**Background**

A wafer shop polishes 100 mm silicon, sapphire and silicon carbide wafers on one side. Its benches wax the wafers onto rigid plates. It needs a floor-standing four-head chemical-mechanical polisher that one operator can load from the front. The maker is a machine builder with its own plate, sheet and machining shops. It will build 40 a year.

**Goals**

- At least 18 wafers (100 mm, 0.525 mm thick, 32.5 mm flat) a run, on a half-hour cycle.
- Wafer pressure from 12 to 40 kPa, set separately at each head. Pad friction reaches 0.5.
- Platen speed up to 70 rpm and head speed up to 50 rpm.
- Each head follows a pad that leans by 1°.
- Platen flat within 0.02 mm; pad never above 50 °C.
- At least 170 mm between raised wafers and pad, for loading and pad changes.
- No loaded plate above 5 kg.
- Slurry is reused; rinse water goes to waste.

**Constraints**

- Outline with doors shut: 1100 mm wide, 1550 mm deep, 2200 mm high. Mass up to 2300 kg.
- Wetted parts meet alkaline colloidal silica, pH 10 to 11, and deionised water. No oil may reach the pad.
- The operator must see the pad, but must not be able to reach it until the platen has stopped, even after a power cut. A stop must not set any head moving up or down.
- Site supplies: 400 V three-phase with neutral, 50 Hz, 40 A; air at 5 to 7 bar; chilled water at 18 to 22 °C, 3 bar, 15 l/min; rinse water at 3 bar; a drain for 38 mm hose.
- Forty machines a year can carry simple patterns and dies, but no press tools or injection moulds.

---

**Five wafers to a plate**

Eighteen wafers on four heads means five a head, 20 a run. On a 180 mm circle they stand 5.8 mm apart and fit a 305 mm carrier. Six at the same spacing would need a 337 mm carrier of about 5.1 kg, over the lifting limit. The 17 mm alumina carrier weighs 4.2 kg, or 4.3 kg with wafers. Alumina resists the slurry and can be lapped flat.

Five wafers have 39,000 mm² of face, so 12 to 40 kPa is 0.47 to 1.56 kN a head. I size the machine for 1.9 kN. At friction 0.5 each head then drags with 950 N.

The wafers reach 140 mm from a head's axis. They must clear the 192 mm cap in the platen's middle and stay on an 808 mm pad, so a head may stand 236 to 264 mm from the platen's axis. I choose 254.5 mm. The platen is 810 mm across.

**An open throat that carries 7.6 kN**

A four-column frame would be stiffer, but its front columns would stand where the operator loads. I use a C-frame: two 25.4 mm steel cheeks joined by beams, deck, bulkhead and head plate. The column is 368 mm deep. The heads push up 664 mm ahead of its middle, which gives 5.0 kN·m and about 5 MPa nominal stress. It leans by about 0.06 mrad, which the heads' swivels absorb.

The body is only 750 mm wide. The round guard overhangs it to 976 mm, and most side fittings stand within that overhang.

**Turning a platen with water in it**

Four heads ask 4 × 950 N × 0.2545 m = 967 N·m. At 78 rpm that is 7.9 kW, so the motor is 11 kW. A coaxial gearmotor under the platen would block the axis, where cooling water must enter. A hollow worm reducer lets the shaft pass through to a rotary union. A motor in line with the worm would reach 731 mm sideways, and the cheek is at 348 mm. It therefore stands behind, with three wedge belts. The ratio is 15 × 200/160 = 18.75, or 78 rpm from 1460.

One crossed roller bearing, 300 × 360 × 25 mm, takes thrust, side load and tilt. Its iron seat stands on the reducer and on four shimmed steel rods.

Platen and cooling tray are both 430 stainless steel, so they expand alike. Water at 3 bar could push them apart with about 120 kN. Thirty M8 screws hold them, eight of them between the water channels to restrain crowning. The water loads each with 4 kN on average; their preload is still to be worked out.

**Heads that lift, spin and lean**

Each head has its own air cylinder and regulator. The moving parts weigh an estimated 260 N. A 63 mm bore would need 4.2 bar for 40 kPa, close to the lowest supply; 80 mm needs 2.6 bar. A 160 mm stroke misses the loading gap, so I take 200 mm and use 195.

The spindle must slide while it carries torque. A sliding key at 30 mm radius would see 3.7 kN at 110 N·m and, at friction 0.1, rub with about 370 N, a fifth of the full load. A ball spline rolls instead. With the head down, pad drag enters through the swivel 298 mm below its middle and loads it with 283 N·m, against a rating of 1300.

A 750 W servo turns the spline's sleeve through 20:1 and 24:60 gears, for 60 rpm. A spherical bearing lets the disc lean 2°, and two pins drive it. Three bayonet pins and a ball plunger hold the carrier, which comes off with a 12° turn.

**Heat that the pad won't pass**

At 40 kPa and 70 rpm, polishing makes 5.8 kW. A 1.5 mm polyurethane pad passes about 55 W/K, so a cooled platen alone would leave it over 100 K above the water. I therefore cool the slurry as well. Six litres a minute through a plate exchanger should remove about 310 W/K.

With the pad at 41 °C, 1.3 kW still crosses the platen. Its face runs about 4 K above its back and domes by about 0.04 mm, even bolted to the tray. The tray needs a tempered water loop, kept within 5 K of the pad; with 22 °C supply the pad may then reach 48 °C.

**Slurry below, oil above**

Gears sit above the ceiling. Lip seals, bellows and an oil dam guard the way down, and spent oil drains to a bottle. The 316 stainless basin falls to a gutter. Its drain diverter rests toward waste and switches to the tank only for slurry.

The guard is tinted, transparent 5 mm acrylic: one fixed rear pane and two front panes that slide 72° each. Hinged panes would swing into the aisle.

**Stopping without a stroke**

Emergency stop, pane switches and door switches share a two-channel safety chain. When it opens, the 5/3 valves vent the load and pilot check valves hold the heads. In mid-stroke, venting even 0.4 bar takes 200 N off the piston, and the trapped air lifts the head. Each cylinder needs a spring-applied rod lock that opens only while the chain is closed; it lifts the cylinder, so the hood must grow. Spring-shot bolts lock both panes and need power to open, 15 s after the stop.

**Making forty a year**

Frame plates are cut, welded and stress relieved. Head plate and drive beams are then milled parallel in the finished frame. Cladding is 1.9 mm sheet, laser cut and folded, which needs no special tools; most of it is powder coated.

Bearing seats are iron castings from foam patterns. The 160 spindle housings a year justify a sand pattern. The basin bowl is spun, the air manifold is cut from an extrusion, and carriers are pressed, fired, ground and lapped. Motors, reducers, bearings, cylinders, valves and controls are bought.

**Order of assembly**

1. Weld and machine the frame; fit feet and floor pan.
2. Build the drive on its base, skid it in from behind and bolt it down.
3. Fit side panels, apron and column panel, then lower in the rotating seat with its shaft.
4. Fit basin, platen, rear pane and ceiling.
5. Build each head on the bench and lower it into the head plate; add discs and sliding panes.
6. Fit cabinet, tubes and cables, then rear panel, doors, pod and hood.

**Check against the brief**

- Wafers a run: met, 20 against 18. The half-hour cycle is to be tested.
- Pressure: 40 kPa met, at 2.6 bar of the 5 supplied. At 12 kPa the 0.4 bar leaves out seal friction, so accuracy at the light end is to be tested; low-friction cylinders may be needed.
- Speeds: met, 78 and 60 rpm against 70 and 50.
- Lean: met, 2° against 1°.
- Flatness: missed when hot, at about 0.04 mm; cold, to be tested after lapping, with water pressure on.
- Pad temperature: to be tested. I estimate 41 °C at full design load with 18 °C water, and about 45 °C at 22 °C, or up to 48 °C with the tempered loop.
- Loading gap: met, 194 mm against 170, with the carrier hanging on its pins. Carrier: met, 4.3 kg against 5.
- Outline: met, 984 × 1393 × 1970 mm against 1100 × 1550 × 2200, with 230 mm of height left for the rod locks; about 1060 mm wide while the oil pump's lever is pulled.
- Mass: estimated at about 2200 kg, which leaves 100 kg for the rod locks and the tempered loop; to be weighed.
- Slurry reuse and rinse to waste: met. Wetted materials: to be tested, as the heads' FKM bellows and V-rings may catch alkaline splashes; if they swell, harden or crack, HNBR must replace them.
- Oil kept off the pad: seals and drains are in place; to be tested.
- Access and stops: the pad shows through the transparent panes; access met in the circuit; stops missed, as a head caught in mid-stroke moves. The platen's coast, estimated under 8 s, is to be tested, and so is how far a head still moves before its rod lock grips.
- Supplies: mains met, at 29 A on the fullest phase, which leaves 11 A for heating the tempered loop. Air, rinse and drain met: 2.6 bar in the cylinders, 1.4 l/min at 3 bar, a 38 mm spigot. Water is to be tested, because 15 l/min runs at 5.7 m/s through 7.5 mm fittings; the pressure drop must be summed first, and the bore widened if it exceeds 3 bar.

These weak spots stay open:

- The rear heads are a 630 mm reach from the guard's front; one operator must try loading them, and may need a carrier rest.
- The swivel sits 39.5 mm above the wafer face, so drag shifts the load's centre by 20 mm and swings the outer edge's pressure by about 60%. The head's spin should average this; if polished wafers show otherwise, the swivel must sit lower.
- The bayonet's 0.8 mm play shrinks to 0.18 mm at worst tolerances; fired carriers must be gauged.
- The ball splines have no seals and need greasing by hand, at an interval still to be set.

**Heads that drift, a platen that domes**

The model that follows has neither the rod locks nor the tempered loop yet. Both hold up its release. For the locks I still have to work out the holding force, longer piston rods, the release air and the hood's height; for the loop, its heater, pump and mixing valve, their control and a place for them.

design.py (build123d, millimetres) builds the pieces and their assembly, and ends with product, the parts list, where each made piece names the folder of its shop programs. Its other words: bodies: what moves as one, the first standing still; joins: how the copies of a body hold; joints: a tree, each at 0 in the pose drawn; holds_by: the pair that keeps a setting, or hand, or load; stops: copies that meet at the end of a range; couples: gears, screws, belts and cables; springs: their two ends; order: each copy with the way it comes from, and how far; show: about six seconds of the product at work; bends: pressed aside as the other moves; yearly: how many are made in a year; spec: the ratings, loads, sizes and flows of such a product; drives: what moves each axis; tools: tool points with their payload; unit: two parts of one bought reducer or screw; harnesses: wires and cables with their ends, holds and runs, cut to length. Part 1 of 10:

FILE: design.py
"""Four-head single-side wafer polisher. Origin on the floor under the platen's axis; the operator stands at -y."""
import math

from build123d import *


# ---- Outer body
HALF_W = 375
FRONT, REAR = -360, 850
COLUMN = 478  # face of the column
BOTTOM, DECK, CEILING, SEAM, TOP = 90, 780, 1320, 1745, 1970
SHEET = 1.9  # all cladding; the inner bend radius is one thickness
SEAM_GAP = 1
SKIN_IN = HALF_W - SHEET
HOOD_FRONT, HOOD_KNEE, HOOD_EAVE = -275, 375, 1828
HOOD_IN = SKIN_IN + 1  # the hood slips over the cheeks
VENT_FIRST, VENT_PITCH, VENT_COUNT, VENT_Z, VENT_L, VENT_W = -154, 42, 6, 1861, 118, 8
POD_HALF, POD_BACK, POD_FRONT, POD_KNEE, POD_LEAN = 212, -405, -508, 1660, 14
POD_FOOT = CEILING + 0.5
POD_SCREWS = [(x, z) for x in (-198, 198) for z in (1420, 1670)]
NOSE_SCREWS = [(-150, 1336), (150, 1336)]
NOSE_TOP_SCREW_X, HOOD_BLOCK_SCREW_X, HOOD_BLOCK = (-290, 290), (-14, 14), (50, 25.4, 25.4)
BACK = REAR + SHEET  # the rear panel lies on the side panels' flanges
SIDE_FLANGE, SIDE_FLANGE_FRONT, RELIEF = 23, -300, 5
SIDE_SCREW_Y, SIDE_SCREW_Z = (-260, 280, 740), (1380, 1640)  # along the bottom and the nose
SIDE_HOOKS, HOOK_W, HOOK_LAP = [(-160, 700), (330, 700), (330, 1680)], 60, 8  # at the upper edges of the cheek's windows
COLUMN_STUDS = [(x, z) for x in (-250, 0, 250) for z in (830, 1270)]  # the middle pair holds the panel clear of the guard
REAR_SCREW_Z = (120, 480, 840, 995, 1737)
HOOD_SCREW_Z = 1757
APRON_SCREW_Y = -320
COVER_W, COVER_H, COVER_Z, BAY_OPENING = 704, 668, 465, (680, 620)  # motor bay cover
COVER_SCREWS = [(x, z) for x in (-320, 0, 320) for z in (-322, 322)]
COVER_VENTS = [(20 * k, z) for k in range(-15, 16) for z in (-222, -74, 74, 222)]  # for the heat of motor and reducer
FANS_AT, FAN_CLAMPS_AT = [(x, 965) for x in (-190, 0, 190)], (-52, -52)
FAN_PANEL, FAN_OPENING, FAN_PANEL_Z = (620, 184), (580, 168), FANS_AT[0][1]  # it comes off to bare the two lowest rails
FAN_PANEL_SCREWS = [(x, FAN_PANEL_Z + z) for x in (-300, 300) for z in (-60, 60)]
BAY_FANS_AT, BAY_FAN, BAY_FAN_BORE, BAY_FAN_SCREW_R = [(30, 234), (220, 234)], (172, 150, 51), 144, 81
BAY_PLATE_X, BAY_PLATE_Z, BAY_PLATE_SCREWS = (-70, 320), (150, 355), [(x, 340) for x in (-40, 290)]
BAY_LEAD_AT, FAN_LEAD_D = (242, 725), 6.2
OUTLETS_AT, OUTLET_L = [(20 * k, 1793) for k in range(-15, 16)], 46  # of the cabinet's cooling air

# ---- Frame
CHEEK, CHEEK_BEVEL = 25.4, 2
CHEEK_IN = SKIN_IN - CHEEK
CHEEK_MID = SKIN_IN - CHEEK / 2
DOOR_ROOM = 25  # from a door's face to the cheek's edge
FRAME_FRONT, FRAME_REAR, FRAME_NOSE = FRONT + DOOR_ROOM, REAR - SHEET, -271
FRAME_BOTTOM, FRAME_DECK, FRAME_TOP = BOTTOM + SHEET, DECK - SHEET, 1770
CHEEK_WINDOWS = [(-120, 480, 150, 285), (585, 785, 131, 205), (-220, 400, 440, 700), (660, 770, 758, 868), (-150, 400, 1385, 1680)]
DECK_T, DECK_HOLE = 19.05, 424
BULKHEAD_Y, BULKHEAD_T = COLUMN + SHEET, 12.7
HEAD_PLATE_T = 31.75
TIE_W, TIE_H = 25.4, 50.8
TIE_Y, TIE_Z = FRAME_NOSE + TIE_W / 2, SEAM - SHEET - TIE_H
FOOT_BEAM_Y, FOOT_BEAM_W, FOOT_BEAM_H = (-195, 805), 76.2, 38.1
FOOT_X = 310
FLOOR_Z = FRAME_BOTTOM + FOOT_BEAM_H
FLOOR_SCREW_X = (-330, 330)
DRIVE_BEAM_Y, DRIVE_BEAM_W, DRIVE_BEAM_H = (-195, 340, 815), 50.8, 76.2
BASE_SCREW_X = 200
CEILING_SCREWS = [(0, -370), (-320, 0), (320, 0), (0, 370), (-320, 440), (320, 440)]

# ---- Platen drive
BASE_Z, BASE_T = 420, 25.4  # top of the drive base
BASE_FRONT = -222  # beside its nose the base leaves the tank's filler open
REDUCER_H, WORM_Y, WORM_H, WORM_RATIO = 220, 175, 115, 15
REDUCER_FOOT_R, REDUCER_FOOT_ANGLES, REDUCER_FOOT_T = 210, (15, 165, 225, 315), 20
REDUCER_TOP_R, REDUCER_RIB_ANGLES = 120, (195, 255, 285, 345)
SMALL_PULLEY, LARGE_PULLEY, BELT_CENTRES = 160, 200, 457.8  # datum diameters; belt SPA 1482
GROOVE_Z, GROOVE_W, GROOVE_ANGLE, GROOVE_OVER = (35, 50, 65), 11, 38, 2.75  # ISO 4183 section SPA
PULLEY_X = 245
BELT_SLACK, BELT_TAKE_UP = 30, 14  # the motor slides forward to free the belt, and back to tension it
BELT_GUARD_X, BELT_GUARD_Y, BELT_GUARD_H, BELT_GUARD_SCREWS = (233, 336), (64, 735), 280, [(250, 753), (250, 776)]
GUARD_BACK_X, GUARD_BACK_SCREWS = BELT_GUARD_X[0] + SHEET, [(254, 310), (254, 500)]
GUARD_END_FLANGE, GUARD_END_SCREWS, GUARD_TOP_SCREW = 30, [(250, 46), (302, 46)], (322, 80)
MOTOR_PLATE_T, MOTOR_PLATE_Y = 19.05, (-175, 187)
MOTOR_X = 220
MOTOR_PLATE_SLOTS = [(x, y) for x in (-150, 165) for y in (-135, 135)]
SLIDE_SLEEVE = (12.5, 18, 19.2)  # on the two front bolts, which only guide the plate and are never undone
JACK_X, JACK_HOLD_X, JACK_GAP, JACK_BAR, JACK_SCREW_L, JACK_NOTCH_Y = 55, 25, BELT_TAKE_UP + 4, 25.4, 60, 157
PROP_R, PROP_D, PROP_SHIM, PROP_SINK = 285, 44.45, 1, 13  # each shim is peeled to the gap that is left with the seat on the reducer
SEAT_Z = BASE_Z + REDUCER_H
RIM_Z, RIM_T, RIM_R, SLING_R, SLING_HOLE = 715, 30, 315, 262, 60
RACE_Z = 720  # underside of the crossed roller bearing
SEAT_REGISTERS = (200.04, 360.04)  # both H7: for the reducer's spigot and the bearing
GREASE_ANGLE, GREASE_WAY = -75, [(8.8, 85), (6, 136)]  # to the bearing, from behind the front door; each step's diameter and depth
OUTER_CLAMP_R, OUTER_CLAMP_T, INNER_CLAMP_R, INNER_CLAMP_T = 194, 27, 135, 12
CLAMP_NIP = 0.25  # both rings stand clear of their seats, so that they squeeze a bearing that is 0.15 under width
HUB_H, HUB_R, HUB_RECESS = 140, 160, 59  # the rotating seat
SHAFT_D, SHAFT_END, SHAFT_FLANGE_T, SHAFT_SCREW_R = 70, 385, 20, 52
SHAFT_TOP = RACE_Z + HUB_RECESS
SHAFT_BORE, SHAFT_THREAD_L, SHAFT_FLANGE_D = 31, 26, 139.93  # the bore is the core size of G1
SHAFT_KEY_Z, SHAFT_KEYWAY, SHAFT_KEYWAY_DEPTH = 530, (20, 160.2), 7.5  # DIN 6885
WATER_R, WATER_WAY_D, WATER_RISER_D = 140, 11.8, 11  # the ways have the core size of G1/4
WATER_WAYS = [(0, 74), (30, 112)]  # return and supply in the rotating seat: angle, height
TUBE_D, TUBE_BORE, TUBE_END, TUBE_TOP = 19.01, 16.05, 340, 820
TUBE_SEAT_D = 18.97
TRAY_Z, TRAY_T, TRAY_SCREW_R, TRAY_EYE_R = RACE_Z + HUB_H, 35, 75, 35
CHANNEL_R, CHANNEL_W, CHANNEL_DEPTH, CHANNEL_TURN = (140, 194, 248, 302, 356), 30, 12, 45
SHAFT_DOWEL_ANGLES, TRAY_DOWEL_ANGLES = (120, 300), (90, 210)  # the tray goes on one way only, with its ports over the seat's
TRAY_SEALS = (230, 755)  # bores of the two O-rings, cord 5
PLATEN_D, PLATEN_T, PAD_T = 810, 40, 1.5
PLATEN_Z = TRAY_Z + TRAY_T
PAD_Z = PLATEN_Z + PLATEN_T
PLATEN_SCREW_RINGS, PLATEN_SCREW_SINK = [(102, 6), (394, 16)], 10
LAND_SCREW_R, LAND_SCREWS = (CHANNEL_R[1] + CHANNEL_R[2]) / 2, 8  # between two channels: they keep the water from crowning the platen
CAP_D, CAP_T = 192, 12
SKIRT_D, SKIRT_H = 540, 25
UNION_STAY_X, UNION_STAY_SCREWS, UNION_SCREW_Z = -35, [(-65, 0), (-90, 0)], (-45, -70)
UNION_SUPPLY_Z, UNION_RETURN_Z, UNION_GALLERY_Z = -130, -98, -28

# ---- Basin and guard
BOWL_R, BOWL_KNEE, CONE_R, CONE_TOP, BAND_R = 430, 812, 453, 848, 476
GUTTER_R, WEIR_D, WEIR_TOP = 365, 504, 852
BASIN_FLOOR_T, BASIN_SCREW_R = 12, 232
DRAIN_AT, DRAIN_D, DRAIN_L, DRAIN_HOSE = (281, -281), 38.1, 80, (38, 47)
TRACK_Z, TRACK_T, TRACK_R, TRACK_GROOVE = 926, 12, 488, 6
TRACK_FLAT = COLUMN - 0.5  # toward the column
WEEP_R, WEEP_D, WEEP_MOUTH, WEEP_ANGLES = 471, 5, 12, range(-165, 0, 30)  # the grooves drain into the basin
TOP_TRACK_T, TOP_TRACK_SCREW_R, TOP_TRACK_SCREW_ANGLES = 20, 459, (-75, -30, 0, 30)
TOP_TRACK_Z, TOP_TRACK_BORE = CEILING - SHEET - TOP_TRACK_T, 904
RIM_SCREW_R, RIM_SCREW_ANGLES, RIM_END = 479.8, (-84, -48, -8, 30), 77
PANE_T, FIXED_PANE_R, SLIDING_PANE_R, PANE_PLAY, PANE_H = 5, 467, 476.5, 0.5, 376  # inner radii
PANE_Z = TRACK_Z + TRACK_T - TRACK_GROOVE
PANE_HEADROOM = 3.4  # 2.8 for the tolerances of frame, basin and pane, and 0.6 for the warm acrylic's growth
REBATE_H = PANE_Z + PANE_H + PANE_HEADROOM - TOP_TRACK_Z
PANE_LAP, GUARD_TRAVEL = 3, 72  # degrees
STOP_PIN_R = SLIDING_PANE_R + PANE_T / 2
STOP_PIN_HALF = math.degrees(math.asin(2 / STOP_PIN_R))
BUFFER_L, BUFFER_W = 12, 5.6  # rubber blocks in the groove, between panes and stop pins
BUFFER_ARC = math.degrees(BUFFER_L / STOP_PIN_R)
REAR_STOP = PANE_LAP + GUARD_TRAVEL + BUFFER_ARC + STOP_PIN_HALF
STOP_PIN_ANGLES = (-90, REAR_STOP, 180 - REAR_STOP)
BUFFER_ANGLES = (STOP_PIN_HALF - 90 + BUFFER_ARC / 2, PANE_LAP + GUARD_TRAVEL + BUFFER_ARC / 2)  # of the right pane: shut, open
BUFFER_NOTCH_H = TRACK_GROOVE + 0.5  # in a pane's leading corner
PULL_ANGLES, PULL_Z = (-15, -165), 1042
GUARD_SWITCH_ANGLES, GUARD_SWITCH_Z, SWITCH_SEAT_R, SWITCH_L = (-86, -94), 1303.5, TOP_TRACK_BORE / 2 + 0.5, 42
LOCK_ANGLES, LOCK_D, LOCK_L, BOLT_D, BOLT_THROW = (-67, -113), 25, 50, 5, 5.5
LOCK_NOSE_L = SLIDING_PANE_R - 1 - SWITCH_SEAT_R
BOLT_NOTCH = (7, 9.5)  # width and depth in a pane's upper edge, behind the rim
SWITCH_LEADS_AT, LEAD_HOLE, LEAD_WAY = [(27, -374), (-27, -374), (120, -345), (-120, -345)], 14, 20  # of the switches and the locks
PAD_SENSOR_AT, PAD_SENSOR_Z, PAD_SENSOR_L = (0, -250), 1311, 92

# ---- Heads, drawn raised; in a head's own frame +x points at the platen's axis
HEAD_CIRCLE, HEAD_ANGLES = 509, (45, 135, 225, 315)
HOUSING_D, HOUSING_H, HOUSING_FLANGE_T = 170, 144, 20
HOUSING_FLANGE_R, HOUSING_SCREW_R, HOUSING_SCREWS = 146, 133, 5
BARREL_D, HOUSING_PILOT_L, HOUSING_LEAD = 168, 26, 4  # the painted barrel hangs clear under its bare pilot
HOUSING_Z = CEILING + HEAD_PLATE_T + HOUSING_FLANGE_T - HOUSING_H
HOUSING_TOP = HOUSING_Z + HOUSING_H
SLEEVE_D, SLEEVE_L, BEARING_OD, BEARING_W, BEARING_AT = 100, 213, 150, 24, (18, 120)  # bearings 6020
SPACER_L = BEARING_AT[1] - BEARING_AT[0] - BEARING_W
SLEEVE_NOSE_L = 8  # it stands out under the housing and takes the bellows
SPLINE_NUT_D, SPLINE_NUT_L, SPLINE_NUT_TOP, SPLINE_TIGHT = 90, 140, 116, 0.02  # ball spline, size 60
SPLINE_BALL, SPLINE_BALL_R, SPLINE_ROW_L, SPLINE_ANGLES = 8, 32, 100, (30, 150, 210, 330)
SPLINE_KEYWAY, SPLINE_KEYWAY_DEPTH, SPLINE_KEY = (18, 68), 6, (18, 36)
SPLINE_KEY_AT = SPLINE_NUT_TOP - (SPLINE_NUT_L - SPLINE_KEYWAY[1] + SPLINE_KEY[1]) / 2
GEAR_KEY_AT, SLEEVE_THREAD_L, SLEEVE_BORE = 168, 23, 81
GEAR_KEYWAY, GEAR_KEYWAY_DEPTHS, PINION_KEYWAY_DEPTH = (12, 40.2), (5, 3.3), 2.8  # DIN 6885
HUB_PLAY = 0.03  # of gear and pinion on their seats
KEYWAY_CORNER, SHOULDER_CORNER, HUB_CORNER = 0.5, 0.6, 3  # inside radii of the hardened pieces
MODULE, GEAR_TEETH, PINION_TEETH, FACE_W, GEAR_H, BACKLASH = 3, 60, 24, 30, 48, 0.2
PINION_X = MODULE * (GEAR_TEETH + PINION_TEETH) / 2
CASE_FLOOR_T, CASE_H, CASE_ROOF, CASE_OPENING = 9.53, 56, 12, 134
CASE_FLOOR_BORE, DAM_BORE, DAM_H = 136, 131, 7.5
CASE_DRAIN_X, CASE_DRAIN_DROP = 160, 11  # under the pinion, where the floor overhangs the housing's flange
CASE_OUTLINE, CASE_ROOM = (118, 64), (96, 42)  # radii about gear and pinion
CASE_Z = HOUSING_TOP + CASE_FLOOR_T
CASE_TOP = CASE_Z + CASE_H
CASE_SCREWS = [(PINION_X + 18, -50), (PINION_X + 18, 50)]
PILLAR_R, PILLAR_L, PILLAR_STUD, CYLINDER_PLATE_T = 106, 177, 80, 15.88
CYLINDER_Z = CASE_TOP + PILLAR_L + CYLINDER_PLATE_T
SPINDLE_D, SPINDLE_Z, SPINDLE_TOP = 60, 1160, 1556
THRUST_TOP, THRUST_OD, THRUST_W, THRUST_LAND = 1530, 42, 16, 36  # bearing 3004, and the bore of the shoulders at its outer ring
THRUST_COVER_T, THRUST_SCREW_R = 8, 25.5
ADAPTER_L, ADAPTER_SHANK, ADAPTER_FLATS, ADAPTER_FLATS_H = 42, 27.5, 27, 14
SWIVEL_D, SWIVEL_W, NECK_D, END_SCREW_R, END_WASHER_T = 30, 22, 34, 7.5, 4.5
SWIVEL_Z = 1171  # centre of the spherical bearing
BOSS_TOP, RETAINER_D, RETAINER_T, RETAINER_SCREW_R, DISC_SCREW_SINK = 1180, 104, 7.2, 35, 11
TILT, TILT_GAP = 2, 1.8
V_RING = [(-0.3, 0), (5, 0), (4, 4.5), (1.5, 5.3), (6, 8.4), (5.5, 9.3), (-0.3, 6.8)]  # section as fitted, out from its seat and up; free, it is 11 high
DRIVE_FLANGE_D, DRIVE_FLANGE_T, DRIVE_PIN_R, FLANGE_SCREW_R = 126, 8, 42, 24.5
DRIVE_FLANGE_Z = BOSS_TOP + RETAINER_T + TILT_GAP
BELLOWS_Z, BELLOWS_TOP = DRIVE_FLANGE_Z + DRIVE_FLANGE_T, HOUSING_Z - SLEEVE_NOSE_L
BELLOWS_BORE, BELLOWS_D, BELLOWS_FOLDS, BELLOWS_PLY = 96, 156, 8, 0.8
CUFF_T, CUFF_L, CUFF_SQUEEZE, CUFF_BAND = 2, 7.5, 0.35, (6.5, 0.6)
COLLAR_H, COLLAR_LIP_D, COLLAR_SCREW_R = 44, 190, 76
COLLAR_DRAINS, COLLAR_DRAIN_W, COLLAR_DRAIN_H = 6, 16, 6
DISC_Z, DISC_T, FACING_T = 1150, 10, 1
CARRIER_D, CARRIER_T, CARRIER_SPIGOT, CARRIER_RIM = 305, 17, 276, 5
CARRIER_Z = DISC_Z - FACING_T - CARRIER_T
PLUNGER_Z, PLUNGER_R = 1144.5, CARRIER_SPIGOT / 2 + 0.3
BAYONET_ANGLES, BAYONET_TURN, BAYONET_DEPTH, BAYONET_MOUTH = (60, 180, 300), 12, 5, 16
BAYONET_PIN, BAYONET_Z, BAYONET_RAMP, DETENT_W, DETENT_L, DETENT_DEPTH = (4, 16), CARRIER_Z + 9, (15, 2.5), 2.9, 4.5, 3
BAYONET_PLAY = 0.8  # over and under a pin: facing 0.2, its glue 0.2, firing 0.12 and the pins' heights 0.1 leave 0.18
BAYONET_ROOM = 2  # before a pin's tip: the slot's floor strays 1.35 in firing
BAYONET_PIN_R = CARRIER_SPIGOT / 2 - BAYONET_DEPTH + BAYONET_ROOM
THUMB_NOTCH_R, THUMB_NOTCH_DEPTH = 16, 11
WAFER_D, WAFER_T, WAFER_FLAT, WAFER_R = 100, 0.525, 32.5, 90  # SEMI M1 wafer 100
STROKE = CARRIER_Z - WAFER_T - PAD_Z - PAD_T
SPOUT_D, SPOUT_X, SPOUT_END, SPOUT_TOP, SPOUT_FLANGE_T, SPOUT_SCREW_R = 12.7, 12, 1140, 1390, 10, 30

# ---- Doors; in a door's own frame the face lies on y = 0 and +y points into the machine
DOOR_W, DOOR_H, DOOR_DEPTH, DOOR_GAP, DOOR_SWING = 690, 624, 22, 3, 102
SEAL_W, SEAL_T = 11, 2
OPENING_W, OPENING_H = DOOR_W + 2 * (DOOR_GAP + SEAL_T), DOOR_H + 2 * (DOOR_GAP + SEAL_T)
FRONT_DOOR_Z = 440
REAR_DOOR_Z = 1386
PIVOT = (334, 11)
PIVOT_BLOCK_H, PIVOT_SCREW_Z = 24, (-6, 6)
PIVOT_WASHER, PIVOT_PIN_L, PIVOT_PIN_IN = (6.4, 12, 1.6), 24, 8
PIVOT_BLOCK_Z = DOOR_H / 2 + PIVOT_WASHER[2] + PIVOT_BLOCK_H / 2
LATCH_X, LATCH_Z, LATCH_W, LATCH_H = -300, -6, 33, 72
KEEPER_W, KEEPER_Y, KEEPER_SCREW_Z, CAM_Y = 21, 32, (-12, 12), 40
KEEPER_BACK = CAM_Y - 0.6  # the cam still turns in behind it if the door is folded deep
DOOR_SWITCH_AT, DOOR_SWITCH_Y, DOOR_MAGNET, DOOR_STUD_AT = (14, 36), 9, (15, 5), (270, -226)
CABINET_DOOR_DEPTH, CABINET_LOCK_X, CABINET_CAM_Y = 18, -285, DOOR_ROOM + SHEET  # the cabinet's door stands over a collar on the rear panel
DOOR_COLLAR_W, DOOR_COLLAR_H, GASKET_W, GASKET_T, GASKET_SQUEEZE = 632, 580, 16, 8, 2.5
DOOR_STOP_Z, DOOR_STOP_D, DOOR_STOP_H = (REAR_DOOR_Z - 295, REAR_DOOR_Z + 295), 15, 20
REAR_PIVOT_SCREW_Z = [REAR_DOOR_Z + side * PIVOT_BLOCK_Z + z for side in (-1, 1) for z in PIVOT_SCREW_Z]

# ---- Controls and fittings
CONSOLE_W, CONSOLE_H, CONSOLE_DOWN, PLATE_T = 370, 216, 165, 3.04
CONSOLE_SCREWS = [(x, y) for x in (-178, 178) for y in (-101, 101)]
SCREEN_X, SCREEN_W, SCREEN_H, SCREEN_CUT = -47, 245, 180, (232, 167)
BUTTONS_AT, STOP_AT = [(106, 45), (150, 45), (106, -40)], (150, -40)
GAUGE_W, GAUGE_H, GAUGE_Z, GAUGE_X, READOUT_UP, GAUGE_BUTTON_UP = 204, 130, 1457, 58, 19, -38
GAUGE_SCREWS = [(x, y) for x in (-95, 95) for y in (-58, 58)]
READOUT_CUT = (32, 38)
ISOLATOR_AT, ISOLATOR_SCREWS = (712, 813), [(x, y) for x in (-34, 34) for y in (-34, 34)]
OILER_AT, OILER_SCREWS = (794, 990), [(x, y) for x in (-41, 41) for y in (-44, 44)]
OILER_PIVOT = (-82, 36)  # below the pump's middle, out from the wall
OILER_ARM = [(0, 0), (9, 42), (102, 66)]
AIR_INLET_AT, GROMMETS_AT = (760, 153), [(694, 156), (629, 156)]
WATER_PORTS_AT = [(y, z) for y in (428, 343) for z in (233, 189)]
PORT_THREAD, PORT_STOP, GROMMET_HOLE = 16, -4, 30

# ---- Services
PAN_Z, PAN_DEPTH = FLOOR_Z + SHEET, 14  # the pan holds 11 l, and drains by the waste spigot
TANK_AT, TANK_SIZE, TANK_WALL, SUCTION_AT, DIP_TUBE_L = (68, -207), (430, 230, 150), 4, (-138, 65), 120
FILLER_AT, TANK_FILLER, BAG_D, BAG_L = (75, -63), 80, 64, 120
DIVERTER_Z, DIVERTER_H, DIVERTER_TAIL, DIVERTER_FOOT, DIVERTER_SCREW_Y = 560, 60, 35, 6, (-38, 38)
RETURN_X, WASTE_X, BRANCH_HOSE, WASTE_SPIGOT_L = -44, 32, (25, 31), 36  # the diverter's two outlets, from the drain
RETURN_AT, WASTE_AT = [(DRAIN_AT[0] + x, DRAIN_AT[1]) for x in (RETURN_X, WASTE_X)]
PUMP_AT, PUMP_AXIS_H, PUMP_SCREWS = (-211, -120), 65, [(x, y) for x in (-48, 48) for y in (10, 90)]
PUMP_TRACK_R, PUMP_TUBE, PUMP_TUBE_Y, PUMP_TUBE_LEG, PUMP_PORT_H = 40, (9.6, 14.4), -22, 46, 70
PUMP_TUBE_R = PUMP_TRACK_R - PUMP_TUBE[1] / 2
COOLER_AT, COOLER_SIZE, COOLER_FOOT, COOLER_SCREWS = (-190, 245), (77, 58, 207), 11, [(x, y) for x in (-50, 50) for y in (-20, 20)]
COOLER_PORT_X, COOLER_PORT_Z = 21, (28.5, 200.5)  # slurry on the left, water on the right
WET_PORT_H, WET_VALVE_L, WET_SCREW_X, SOLENOID_H = 15, 48, (-12, 12), 38  # flow monitor, rinse valve and waste valve
WASTE_VALVE_AT, WASTE_PORT_X, WASTE_VALVE_SCREWS = (-307, -25), 13, [(-30, 0), (30, 0)]
STAND_X, STAND_W, STAND_Y, STAND_FOOT, MONITOR_Y, RINSE_VALVE_Y = -205, 70, (335.7, 505), 26, 360, 473.5
STAND_TOP = WATER_PORTS_AT[0][1] - WET_PORT_H
STAND_SCREWS = [(STAND_X + x, y) for x in (-22, 22) for y in (STAND_Y[0] - 17, STAND_Y[1] + 17)]
AIR_UNIT_AT, AIR_UNIT_Z, AIR_BRACKET_T = (-200, 680), 290, 6.35
AIR_BRACKET_SCREWS = [(AIR_UNIT_AT[0] + x, AIR_UNIT_AT[1] + y) for x in (-20, 20) for y in (-36, -62)]
FLOOR_CLIPS_AT, AIR_CLIP_AT = [(-330, 180), (-297, 180), (-330, 410)], (-230, 772)
COMB_T, COMB_H, COMB_AXIS, COMB_PITCH, COMB_SCREW_OUT = 12, 16, 9, 15, 12.5
RISER_TUBES, AIR_TUBES, TWIN_TUBES = (8, 10, 10, 8, 4), (8, 8, 8, 8), (10, 10)  # in the riser: spent oil, rinse water, slurry, air, oil
RISER_Y, RISER_COMB_Z, RISER_NOTCH = 543.5, (380, 660, 980, 1310), (1345, 1462)
RISER_COVER_Y, RISER_COVER_Z, RISER_COVER_DEPTH, RISER_FLANGE = 597, (860, 1480), 23, 26
RISER_SCREWS = [(RISER_COVER_Y + 17, z) for z in (980, 1210, 1440)]
AIR_COMBS_AT, TWIN_COMB_AT, HEAD_COMBS_AT = [(0, 1724), (280, 1724)], (425, 1395), [(-190, 362), (0, 265)]
OIL_OUTLET_AT = (OILER_AT[0], OILER_AT[1] + OILER_PIVOT[0])
OIL_CLIPS_AT, OIL_RING_R, OIL_RING_ANGLES = [(690, OIL_OUTLET_AT[1]), (445, 1446)], 296, (180, 270, 0)
METER_X, METER_H = -84, 22
PLATE_DRAIN_CLIPS_AT, CHEEK_DRAIN_CLIPS_AT = [((-200, 5), -90), ((-331, 390), 0)], [(380, 430), (110, 420), (-150, 410)]  # the spent oil's way down
BOTTLE_AT, BOTTLE_D, BOTTLE_H = (-280, -272), 90, 195
VALVE_PLATE_Z, VALVE_PLATE_T, VALVE_X = 1530, 9.53, (-225, 225, 75, -75)
VALVE_PLATE_SCREWS = [(x, y) for x in (-300, 300) for y in (-70, 50)]
MANIFOLD_H, MANIFOLD_T, MANIFOLD_UP, MANIFOLD_X, GALLERY_D = 38.1, 22.225, -112, (-322.7, 290), 11.8  # the gallery has the core size of G1/4
GALLERY_PORT_L, PILOT_TAP_X = 11, 42
RELEASE_X, RELEASE_W, RELEASE_H, RELEASE_PORT_H = -150, 20, 62, 18
LINK_GAP, REGULATOR_W, REGULATOR_H, REGULATOR_SCREW_X = 60, 50, 98, 34
PILOT_H, CHECK_VALVE_SWIVEL = 50, (0, 0, -50, 50)
LEVEL_SWITCH_AT, LEAK_SENSOR_AT, LEVEL_SWITCH_SCREWS = (-40, -85), (30, -60), [(-16, 0), (16, 0)]

# ---- Cable ways
SLOT_X, SLOT_Z, SLOT_L, SLOT_H = (-220, 0, 220), 1722, 150, 50  # in the bulkhead, for cables and cooling air
CABLE_TRAY_W, CABLE_TRAY_H, CABLE_TRAY_Z, LOOM_X = 64, 16, SLOT_Z - SLOT_H / 2, 14
TRAY_TIE_Y, TIE_SLOT, TIE_SLOT_X, TRAY_WINDOW, TRAY_WINDOW_Y = (-120, -40, 110, 205, 300, 430), (3, 8), (-7, 7), (44, 80), -195
TRAY_LIPS = (TIE_Y + TIE_W / 2 + 8, BULKHEAD_Y - 8)
STRIP_H, STRIP_WALL, LINER_T, LINER_FLANGE = 8, 1.3, 1.5, 6
CABLE_BAR_Y, CABLE_BAR_Z, CABLE_BAR_W, CABLE_BAR_LIP = 672, 1728, 40, 14  # across the cabinet, over the servo drives
CABLE_BAR_SCREWS = [(CABLE_BAR_Y + y, CABLE_BAR_Z - 22) for y in (-8, 8)]
TRAY_FRONT_SCREWS, TRAY_REAR_SCREWS = ([(x, CABLE_TRAY_Z + z) for x in (-16, 16)] for z in (20, -16))
MOUNT_W, MOUNT_H, TIE_T = 25, 6, 1.3
REED_Z, REED_L, REED_SEAT, REED_TIE_Z = (1697, 1894), 28, 42.2, 1810
BASE_RUN_Y, BASE_RUN_Z, BASE_RISE_Y, BASE_RISE_Z = range(-195, 376, 114), 301, 465, (400, 540, 680)  # ties of the loom along the left cheek
BASE_CROSS_X, BASE_CROSS_Z = range(-230, 191, 140), 785  # and behind the bulkhead
BEAM_RUN_X = (70, -80, -230)  # ties of the diverter's lead
UNDERFLOOR_X, BAY_DROP_Y, BAY_DROP_Z, BAY_RUN_X = (160, 20, -120, -260), 775, (780, 630, 480), (-270, -130, 40)  # and of the bay fans' lead
MAINS_D, MOTOR_CABLE_D, BASE_LOOM_D, SWITCH_LEAD_D = 18.4, 11.9, 17, 3.9
MAINS_CLIPS_AT, EARTH_SCREWS_AT = [(694, 420), (712, 620)], [(690, 1058), (760, 1160), (600, 270), (780, 1000), (760, 1738), (690, 985)]
SIDE_STUD_AT, REAR_STUD_AT, HOOD_STUD_AT, FAN_STUD_AT = (660, 190), (-322, 1000), (-326, 1800), (-271, 1025)  # earth studs
ISOLATOR_CLAMP_X, ISOLATOR_PITCH, ISOLATOR_BODY, FEEDER_SLOT = -312, 11, 66, (22, 70)
GLAND_THREAD, MOTOR_GLAND_X = 25, -240

# ---- Electrical cabinet; on the backplate, x runs to the machine's left and y up
CABINET_FLOOR_Z, CABINET_FLOOR_SCREWS = 872, [(640, 886), (825, 886)]
BACKPLATE_W, BACKPLATE_H, BACKPLATE_Z, BACKPLATE_T, STANDOFF_L = 640, 800, 1293, 6.35, 16
BACKPLATE_Y = BULKHEAD_Y + BULKHEAD_T + STANDOFF_L + BACKPLATE_T
BACKPLATE_SCREWS = [(x, y) for x in (-262, 310) for y in (-337, 14, 385)]
INVERTER_AT, SERVO_DRIVES_AT = (208, 225), [(x, 310) for x in (30, -50, -130, -210)]
DUCT_W, DUCT_H, DUCT_WALL, DUCT_SLOT, DUCT_PITCH = 40, 60, 2, 10, 15
TRUNK_X, TRUNK_SPAN, FIELD_X, FIELD_SPAN = 95, (-255, 205), -298, (-390, 320)
LONG_SPAN, LONG_DUCT_Y, LONG_RAIL_Y = (FIELD_X + DUCT_W / 2, TRUNK_X - DUCT_W / 2), (185, -15, -205, -370), (85, -102, -278)
SHORT_SPAN, SHORT_DUCT_Y, SHORT_RAIL_Y = (TRUNK_X + DUCT_W / 2, 300), (-60, -235), (-148, -330)
RAIL_H, END_STOP_W, ROW_START = 7.5, 9.5, 12.5
CLAMP_H, CLAMP_STEP = 25, 8  # of a device's wire entries over the rail, and from one level to the next
BRIDGE_Y, BRIDGE_W, BRIDGE_H = (-6, -16), 2.5, 8

# Width, height, depth, height of the front, depth of the shoulders; then the upper and lower clamps, with / between the levels of a column
RAIL_DEVICES = {
    "Earth block": (60, 85, 50, 45, 44, "1/2/3 4/5/6 7 8", "PE"),
    "Neutral block": (45, 85, 50, 45, 44, "1/2 3/4 5/6", "N"),
    "Main breaker": (53.4, 85, 68, 45, 44, "2 4/4b 6/6b", "L1 L2 L3"),
    "Contactor": (45, 85, 97, 51, 68, "2/A2 4/22 6", "1/A1 3/21 5"),
    "Distribution block": (45, 85, 50, 45, 44, "11/12/13 21/22 31/32", "1 3 5"),
    "Inverter breaker": (53.4, 85, 68, 45, 44, "2 4 6", "1 3 5"),
    "Branch breaker": (17.8, 85, 68, 45, 44, "2", "1"),
    "Power supply": (60, 125, 113, 100, 100, "L N PE", "+ M1 M2 M3"),
    "Controller": (110, 100, 70, 50, 47, "L+ M 1M " + " ".join(f"I{k}" for k in range(14)), ""),
    "Digital module": (70, 100, 70, 50, 47, "L+ M 1M " + " ".join(f"I{k}" for k in range(8)), "1L/2L " + " ".join(f"Q{k}/Q{k + 8}" for k in range(8))),  # 2L feeds Q14 and Q15, 1L the others
    "Analogue module": (45, 100, 70, 50, 47, "L+ M I0 I1 I2 I3", "Q0/Q2 Q1/Q3"),
    "Circuit protector": (22.5, 99, 109, 60, 85, "+ M", "1/2 3/4"),
    "Safety relay": (22.5, 99, 109, 60, 85, "A1/14/23/42 A2/13/24/41", "S11/S12/33 S21/S22/S34/34"),
    "Safety timer": (22.5, 99, 109, 60, 85, "A2/17/28", "A1/18/27"),
    "Feed terminal": (6.2, 70, 50, 44, 44, "+/-", ""),
    "Sensor terminal": (6.2, 70, 50, 44, 44, "in", "+/-/S"),
    "Twin terminal": (6.2, 70, 50, 44, 44, "in/in2", "+/-/S/T"),
    "Switch terminal": (6.2, 70, 50, 44, 44, "a/b/c/d", "1/2/3/4"),
    "Fan terminal": (6.2, 70, 50, 44, 44, "a/b/c", "L/N/PE"),
}

# ---- Fasteners
TIGHT = 0.03  # by which the seats of pressed pins and keys are under size
DOWEL_D, DOWEL_L, DOWEL_PLAY = 12, 30, 0.02  # pressed into the rotating seat to half their length
M8_WASHER, M12_WASHER = (8.4, 16, 1.6), (13, 24, 2.5)  # ISO 7089
M6_LARGE_WASHER = (6.4, 18, 1.6)  # ISO 7093
M8_BONDED_SEAL, PINION_WASHER = (8.7, 14, 1), (8.4, 32, 2.5)
CLINCH_HOLE = 5.4  # for an M4 clinch nut
TOOTHED_T = 0.7  # lock washer DIN 6797 A 6.4, pressed flat
PITCH = {4: 0.7, 5: 0.8, 6: 1, 8: 1.25, 10: 1.5, 12: 1.75, 16: 2, 20: 2.5}
CLEAR = {4: 4.5, 5: 5.5, 6: 6.6, 8: 9, 10: 11, 12: 13.5, 16: 17.5}
CAP_HEAD = {4: (7, 3), 5: (8.5, 4), 6: (10, 5), 8: (13, 6), 10: (16, 8), 12: (18, 10), 16: (24, 14)}  # ISO 4762: head, key
BUTTON_HEAD = {4: (7.6, 2.2, 2.5), 5: (9.5, 2.75, 3), 6: (10.5, 3.3, 4), 8: (14, 4.4, 5)}  # ISO 7380: head, height, key
SUNK_KEY = {4: 2.5, 5: 3, 6: 4, 8: 5}  # ISO 10642
LIP_SEAL = [(0, 0), (1, 0), (1, 1), (0.8, 1), (0.8, 0.22), (0.35, 0.22), (0.3, 0.55), (0.4, 0.85), (0.15, 0.85),
            (0, 0.74), (0, 0.66), (0.15, 0.25), (0, 0.08)]  # a shaft seal's section, in shares of its depth and width
G_EIGHTH, G_QUARTER, G_THREE_EIGHTHS, G_HALF, G_ONE = 9.728, 13.157, 16.66, 20.955, 33.249  # ISO 228 pipe threads

# ---- Push-in fittings and clips
PORT_THREADS = {5: (0.8, 4, 8), 8: (1, 6, 11), G_EIGHTH: (0.907, 6, 13), G_QUARTER: (1.337, 7, 17),
                G_THREE_EIGHTHS: (1.337, 8, 20), G_HALF: (1.814, 10, 24)}  # pitch, length, across flats
PUSH_IN = {4: (9.5, 17, 14, 2.5), 8: (14, 21, 18, 5.5), 10: (16.5, 24, 20, 7.5)}  # body, height, depth of the tube, bore
FITTING_HEX_H, ELBOW_H, ELBOW_OUT = 5.5, 16, 3
CLIP_WALL, CLIP_TAB, CLIP_SCREW_OUT = 2.3, 1.6, 8

# ---- Main motor, IEC 160M
MOTOR_H = 160  # shaft height
MOTOR_A = 254  # foot holes' spacing across the shaft
MOTOR_B = 210  # foot holes' spacing along the shaft
MOTOR_C = 108  # shaft's shoulder to the first foot holes
MOTOR_K = 14.5  # foot holes
MOTOR_HA = 20  # foot thickness
MOTOR_D = 42  # shaft diameter
MOTOR_E = 110  # shaft length from its shoulder
MOTOR_F = 12  # key width
MOTOR_GA = 45  # shaft's underside to the key's top
MOTOR_KEY = 100  # key length
MOTOR_TAP = 16  # centre thread in the shaft's end
MOTOR_AC = 314  # housing diameter over the fins
MOTOR_LB = 505  # length behind the shaft's shoulder
MOTOR_AD = 255  # axis to the top of the terminal box
MOTOR_BOX = 165  # terminal box width and length
MOTOR_SOCKET = (190, -253)  # mouth of the M40 socket: over the axis, and along it from the shaft's shoulder

# ---- Crossed roller bearing
ROLLER_D = 300  # bore
ROLLER_OD = 360  # outer diameter
ROLLER_B = 25  # width
ROLLER_PITCH = 326.7  # rollers' circle
ROLLER_ROLLER = 9.5  # roller diameter, about
ROLLER_GROOVE = (3.5, 1.6)  # grease groove round the outer ring: width, depth

# ---- Air cylinder, ISO 15552
CYLINDER_BORE = 80  # piston diameter
CYLINDER_STROKE = 200  # stroke
CYLINDER_E = 94  # end caps' width and height
CYLINDER_BODY = 328  # length from front to rear mounting face, L8 + stroke
CYLINDER_CAP = 43  # length of each end cap
CYLINDER_TG = 72  # spacing of the four screws, both ends
CYLINDER_RT = 10  # thread of those screws
CYLINDER_BG = 16  # depth of their holes
CYLINDER_B = 45  # centring collar diameter d11, both ends
CYLINDER_L2 = 34.2  # front collar height
CYLINDER_VA = 4  # rear collar height
CYLINDER_ROD = 25  # rod diameter
CYLINDER_WH = 46  # front face to the rod's shoulder, drawn in
CYLINDER_KK = 20  # rod thread
CYLINDER_PITCH = 1.5  # its pitch
CYLINDER_AM = 40  # its length
CYLINDER_SW = 22  # rod's spanner flats
CYLINDER_PORT = 16.66  # outside diameter of the port's thread

# ---- Servo motor
SERVO_SQ = 80  # flange square
SERVO_BOLTS = 90  # bolt circle, four holes at 45 degrees
SERVO_HOLE = 6.6  # clear hole
SERVO_N = 70  # spigot diameter h7
SERVO_T = 3  # spigot height
SERVO_LA = 8  # flange thickness
SERVO_D = 19  # shaft diameter h6
SERVO_E = 35  # shaft length from the flange's face
SERVO_TAP = 6  # centre thread
SERVO_LB = 112  # length behind the flange's face
SERVO_ENC = 76  # encoder cover, width
SERVO_SOCKETS, SERVO_SOCKET_Z = [(-13, 52), (13, 52)], -96  # M17, turned to the rear: power, encoder

# ---- Planetary gearbox
PLANET_SQ = 90  # output flange square
PLANET_BOLTS = 100  # output bolt circle, four holes at 45 degrees
PLANET_HOLE = 6.6  # clear hole
PLANET_N = 80  # output spigot g6
PLANET_T = 10  # spigot height
PLANET_LA = 8  # flange thickness
PLANET_D = 22  # output shaft j6
PLANET_E = 48  # shaft length from the flange's face
PLANET_F = 6  # key width
PLANET_TAP = 8  # centre thread
PLANET_LB = 127  # length behind the flange's face
PLANET_MSQ = 90  # motor plate square
PLANET_MB = 90  # motor's bolt circle
PLANET_MT = 6  # thread for the motor's screws
PLANET_MN = 70  # recess for the motor's spigot, G6
PLANET_MD = 19  # clamp bore for the motor's shaft
PLANET_ME = 42  # longest motor shaft
PLANET_HUB = 44  # clamp hub diameter
PLANET_CARRIER = (-50, -15)  # ends of the planet carrier
PLANET_CLAMP = (15, 4, 20 - PLANET_LB)  # seat of the clamp screw's head

# ---- Frequency inverter
VFD_W = 180  # width
VFD_H = 330  # height
VFD_D = 232  # depth
VFD_HX = 160  # holes apart across
VFD_HY = 315.6  # holes apart upright
VFD_HOLE = 6  # screw hole
VFD_SINK = 81  # depth of the heat sink
VFD_FAN_X = (-36, 36)  # its two fans, on top of the heat sink
VFD_END = (VFD_H - 5 * VFD_HOLE) / 2  # the housing's end faces
VFD_MAINS, VFD_BUS = [(x, 100) for x in (-73, -58, -43, -28)], (-13, 100)  # clamps and network socket in the lower face

# ---- Servo drive
AMP_W = 70  # width
AMP_H = 168  # height
AMP_D = 180  # depth
AMP_HX = 58  # holes apart across
AMP_HY = 156.0  # holes apart upright
AMP_HOLE = 5  # screw hole
AMP_SINK = 54  # depth of the heat sink
AMP_SOCKETS = {"motor": (-14, 15), "mains": (-14, -35), "encoder": (14, 29), "bus out": (14, 7), "bus in": (14, -17), "24 V": (14, -46)}
AMP_SOCKET_Z = 174

# ---- Network and supply sockets
PLC_SOCKETS = [(-29.5, 22), (0.5, 22)]  # in the controller's lower face
SCREEN_SOCKETS, SCREEN_DEPTH = [(-20, -50), (20, -50)], 34

# ---- Filter fan
FAN_W = 148.5  # grille, width and height
FAN_CUT = 124  # square cut-out
FAN_FRONT = 16  # height over the wall
FAN_BACK = 75  # depth behind the wall's outer face
FAN_FAN = 115  # fan diameter

# ---- Air service unit
FRL_PORT = 16.66
FRL_B = 53  # width and depth of each body
FRL_L = 120  # length along the pipe
FRL_UP = 84  # knob's top over the pipe
FRL_DOWN = 115  # bowl's end under the pipe
FRL_OFF = 41  # wall to the pipe's axis
FRL_HZ = 35  # bracket holes, above and below the pipe
FRL_HOLE = 7  # bracket hole

# ---- Solenoid valve
VALVE_D = 13.157
VALVE_DE = 9.728  # thread of the exhausts, G1/8, major diameter
VALVE_DEEP = 10  # thread depth
VALVE_BODY = 67.0  # length of the metal body
VALVE_TALL = 35  # the body, from port face to port face
VALVE_W = 22  # thickness
VALVE_OUTLETS = [-11.25, 11.25]  # outlets A and B along x
VALVE_SUPPLY = 0  # supply P along x
VALVE_EXHAUSTS = [-19.5, 19.5]  # exhausts R and S along x
VALVE_PILOT = 14  # length of the pilot block by the coil
VALVE_COVER = 5  # length of the block at the other end
VALVE_COIL = 29  # coil, length and height
VALVE_COILS = [1]  # the twin coil, which lowers and raises, is at +x
VALVE_PILOT_PORT = (28, 0)  # M5 in the body's side, for pilot air at line pressure
VALVE_HOLE = 4.3  # mounting hole
VALVE_HX = 11  # mounting holes, each side of the middle
VALVE_HY = -13.0  # mounting holes, from the spool's axis towards the outlets; negative towards the supply

# ---- Push button
BUTTON_BEZEL = 29.5  # bezel diameter
BUTTON_BEZEL_H = 11  # bezel height
BUTTON_THREAD = 22  # barrel thread, major diameter
BUTTON_BUTTON = 22.5  # button diameter
BUTTON_RAISE = 6  # button's top above the bezel
BUTTON_TRAVEL = 4  # button travel
BUTTON_PANEL = 2  # panel thickness for which the nut is drawn
BUTTON_BLOCKS = [-10]  # x of each contact block's middle
BUTTON_BLOCK_L = 40  # contact block length, along y
BUTTON_DEPTH = 52  # depth behind the panel's front

# ---- Emergency stop
ESTOP_D = 22  # threaded body in the hole
ESTOP_COLLAR = 29.5  # collar diameter
ESTOP_COLLAR_H = 11  # collar height
ESTOP_HEAD = 30  # mushroom head diameter
ESTOP_HEAD_H = 19  # head height
ESTOP_RISE = 39  # head's top above the panel, without a key
ESTOP_TRAVEL = 5  # travel to the latch
ESTOP_PANEL = 2  # panel thickness that it is drawn for
ESTOP_MAX_PANEL = 5  # thickest panel
ESTOP_NUT = 29  # fixing ring diameter
ESTOP_NUT_H = 6  # fixing ring height
ESTOP_DEEP = 47  # depth behind the panel's front, without solder tabs
ESTOP_BLOCK_W = 10  # width of one contact block
ESTOP_BLOCK_L = 38  # length of the contact blocks
ESTOP_BLOCKS = 2  # contact blocks side by side
ESTOP_SCREW = 5.5  # head of a terminal screw, turned from behind

# ---- Worked out from the sizes above
WORM_Z = BASE_Z + WORM_H
DRIVE_BEAM_Z = BASE_Z - BASE_T - DRIVE_BEAM_H
BAY_PLATE_Y = DRIVE_BEAM_Y[2] + DRIVE_BEAM_W / 2
MOTOR_AXIS_Z = BASE_Z + MOTOR_PLATE_T + MOTOR_H
BELT_SLOPE = math.asin((MOTOR_AXIS_Z - WORM_Z) / BELT_CENTRES)
MOTOR_Y = WORM_Y + BELT_CENTRES * math.cos(BELT_SLOPE)
MOTOR_FEET = [(MOTOR_X - MOTOR_C - x, y) for x in (0, MOTOR_B) for y in (-MOTOR_A / 2, MOTOR_A / 2)]
MOTOR_TRAVEL, MOTOR_OFFSET = BELT_SLACK + BELT_TAKE_UP, (BELT_SLACK - BELT_TAKE_UP) / 2
JACK_Y = MOTOR_Y + JACK_NOTCH_Y + JACK_GAP + JACK_BAR / 2
REGULATOR_UP = MANIFOLD_UP + MANIFOLD_H / 2 + LINK_GAP + REGULATOR_W / 2
VALVE_UP = REGULATOR_UP + REGULATOR_W / 2 + LINK_GAP + VALVE_TALL / 2
AIR_AXIS = VALVE_W / 2  # of all ports over the valve plate
VFD_MOTOR = (-MOTOR_GLAND_X - INVERTER_AT[0], MOTOR_Y - BACKPLATE_Y)  # the motor's clamps stand over its gland
GLANDS_AT = [(MOTOR_GLAND_X, MOTOR_Y), (-FIELD_X, BACKPLATE_Y + RAIL_H + CLAMP_H)]
DOOR_STOP_EDGE = (CHEEK_MID - DOOR_STOP_D / 2 - PIVOT[0], DOOR_ROOM - DOOR_STOP_H - PIVOT[1])  # from the pivot; the open cabinet door's face meets it
CABINET_SWING = 90 + math.degrees(math.atan2(DOOR_STOP_EDGE[1], DOOR_STOP_EDGE[0]) + math.acos(PIVOT[1] / math.hypot(*DOOR_STOP_EDGE)))
POD_PROFILE = [(POD_BACK, SEAM), (POD_FRONT, SEAM), (POD_FRONT, POD_KNEE),
               (POD_FRONT + (POD_KNEE - POD_FOOT) * math.tan(math.radians(POD_LEAN)), POD_FOOT), (POD_BACK, POD_FOOT)]
HOOD_PROFILE = [(REAR, SEAM), (REAR, HOOD_EAVE), (HOOD_KNEE, TOP), (HOOD_FRONT, TOP), (HOOD_FRONT, SEAM)]
NOSE_PROFILE = [(-HALF_W, HOOD_FRONT), (-POD_HALF, POD_BACK), (POD_HALF, POD_BACK), (HALF_W, HOOD_FRONT)]

LOW = (Align.CENTER, Align.CENTER, Align.MIN)
CENTRE = [(0, 0)]
LEFT_WALL = (-HALF_W, -SKIN_IN, "x")
UP, DOWN, LEFT, RIGHT, FORE, AFT = (0, 0, 1), (0, 0, -1), (-1, 0, 0), (1, 0, 0), (0, -1, 0), (0, 1, 0)

# ======== Features: each adds to or cuts from the part that is being built ========

def polar(radius, angle):
    return radius * math.cos(math.radians(angle)), radius * math.sin(math.radians(angle))


def bolt_circle(radius, count, start=0):
    return [polar(radius, start + 360 * k / count) for k in range(count)]


def square(side):
    return [(x, y) for x in (-side / 2, side / 2) for y in (-side / 2, side / 2)]


def shifted(points, by):
    return [(u + by[0], v + by[1]) for u, v in points]


def mirrored(half):
    return half + [(-u, v) for u, v in reversed(half)]


def comb_slots(tubes):
    return [(k - (len(tubes) - 1) / 2) * COMB_PITCH for k in range(len(tubes))]


def comb_screws(tubes, middle=(0, 0), angle=0):
    return shifted(bolt_circle(comb_slots(tubes)[-1] + COMB_SCREW_OUT, 2, angle), middle)


def clip_screw(diameter, middle=(0, 0), angle=0):
    """The screw of a P-clip whose tab points that way."""
    return shifted([polar(diameter / 2 + CLIP_SCREW_OUT, angle)], middle)[0]


def outline(points, rounded=(), radius=0):
    """A closed outline as a flat face; the corners whose numbers are listed get the radius."""
    with BuildSketch() as sketch:
        with BuildLine():
            Polyline(*points, close=True)
        make_face()
        if rounded:
            fillet([sketch.vertices().sort_by_distance((*points[k], 0))[0] for k in rounded], radius)
    return sketch.sketch


def folded(path, thickness=SHEET, radius=SHEET):
    """Section of a bent sheet: one face follows the path, and the metal lies to its left."""
    ways = [(Vector(b) - Vector(a)).normalized() for a, b in zip(path, path[1:])]
    lefts = [Vector(-way.Y, way.X) for way in ways]
    mitres = [lefts[0], *((a + b) / (1 + a.dot(b)) for a, b in zip(lefts, lefts[1:])), lefts[-1]]
    near = [Vector(point) for point in path]
    far = [point + mitre * thickness for point, mitre in zip(near, mitres)]
    with BuildSketch() as section:
        with BuildLine():
            Polyline(*near, *reversed(far), close=True)
        make_face()
        for k in range(1, len(path) - 1):
            inner, outer = (far[k], near[k]) if ways[k - 1].cross(ways[k]).Z > 0 else (near[k], far[k])
            fillet(section.vertices().sort_by_distance(inner)[0], radius)
            fillet(section.vertices().sort_by_distance(outer)[0], radius + thickness)
    return section.sketch


def prism(sketch, start, end, along="z", mode=Mode.ADD):
    """Extrudes a sketch along an axis. Its own axes are x, y along z; y, z along x; x, z along y."""
    plane, way = {"x": (Plane.YZ.offset(start), RIGHT), "y": (Plane.XZ.offset(-start), AFT), "z": (Plane.XY.offset(start), UP)}[along]
    extrude(plane * sketch, amount=abs(end - start), dir=Vector(way) * math.copysign(1, end - start), mode=mode)


def bosses(places, diameter, start, end, along="z", mode=Mode.ADD):
    with BuildSketch() as sketch:
        with Locations(*places):
            Circle(diameter / 2)
    prism(sketch.sketch, start, end, along, mode)


def holes(places, diameter, start, end, along="z"):
    bosses(places, diameter, start, end, along, Mode.SUBTRACT)


def blind_holes(places, diameter, start, end):
    """Holes along z that end in the drill's point."""
    holes(places, diameter, start, end)
    with Locations(*[Location((x, y, end), (0 if end > start else 180, 0, 0)) for x, y in places]):
        Cone(diameter / 2, 0, 0.3 * diameter, align=LOW, mode=Mode.SUBTRACT)


def pads(places, width, height, start, end, along="z", radius=0, mode=Mode.ADD):
    with BuildSketch() as sketch:
        with Locations(*places):
            if 2 * radius == min(width, height):
                SlotOverall(max(width, height), 2 * radius, rotation=0 if width > height else 90)
            elif radius:
                RectangleRounded(width, height, radius)
            else:
                Rectangle(width, height)
    prism(sketch.sketch, start, end, along, mode)


def pockets(places, width, height, start, end, along="z", radius=0):
    pads(places, width, height, start, end, along, radius, Mode.SUBTRACT)


def block(x0, x1, y0, y1, z0, z1, mode=Mode.ADD):
    with Locations((x0, y0, z0)):
        Box(x1 - x0, y1 - y0, z1 - z0, align=Align.MIN, mode=mode)


def hexagon(across_flats, start, end, mode=Mode.ADD):
    with BuildSketch() as sketch:
        RegularPolygon(across_flats / 2, 6, major_radius=False)
    prism(sketch.sketch, start, end, mode=mode)


def turned(*section, mode=Mode.ADD):
    """Revolves a section of (radius, height) points about z."""
    revolve(Plane.XZ * outline(section), Axis.Z, mode=mode)


def ring(inner, outer, start, end, angles=(0, 360), mode=Mode.ADD):
    """A ring between two radii, or the part of it between two angles."""
    section = outline([(inner, start), (outer, start), (outer, end), (inner, end)])
    revolve(Rot(0, 0, angles[0]) * (Plane.XZ * section), Axis.Z, angles[1] - angles[0], mode=mode)


def countersinks(places, size, face, into):
    """Seats for ISO 10642 heads in the face at that height; into is +1 or -1 along z."""
    depth = 0.62 * size
    with Locations(*[Location((x, y, face), (0 if into > 0 else 180, 0, 0)) for x, y in places]):
        Cone(size / 2 + depth, size / 2, depth, align=LOW, mode=Mode.SUBTRACT)


def keyway(middle, width, length, play=-TIGHT):
    """An upright slot with round ends."""
    with BuildSketch() as slot:
        with Locations((0, middle)):
            SlotOverall(length, width + play, rotation=90)
    return slot.sketch


def spur_outline(teeth, phase=0):
    """Involute teeth of 20 degrees; the first tooth's middle lies at the phase angle."""
    pitch = MODULE * teeth / 2
    base, root, tip = pitch * math.cos(math.radians(20)), pitch - 1.25 * MODULE, pitch + MODULE
    start = max(base, root)

    def half_tooth(radius):
        involute = lambda r: math.tan(math.acos(base / r)) - math.acos(base / r)
        return math.degrees((math.pi * MODULE - BACKLASH) / (4 * pitch) + involute(pitch) - involute(radius))

    flank = [start + (tip - start) * share for share in (0, 0.1, 0.3, 0.6, 1)]
    edges = []
    for k in range(teeth):
        middle, step = phase + 360 * k / teeth, 360 / teeth
        rising, falling = ([Vector(polar(r, middle + side * half_tooth(r))) for r in flank] for side in (-1, 1))
        gap = [polar(root, middle + turn) for turn in (half_tooth(start), step / 2, step - half_tooth(start))]
        edges += [Edge.make_spline(rising), Edge.make_three_point_arc(rising[-1], polar(tip, middle), falling[-1]),
                  Edge.make_spline(falling), Edge.make_three_point_arc(*gap)]
        if root < base:
            edges += [Edge.make_line(falling[0], gap[0]), Edge.make_line(polar(root, middle - half_tooth(start)), rising[0])]
    return Face(Wire(edges))
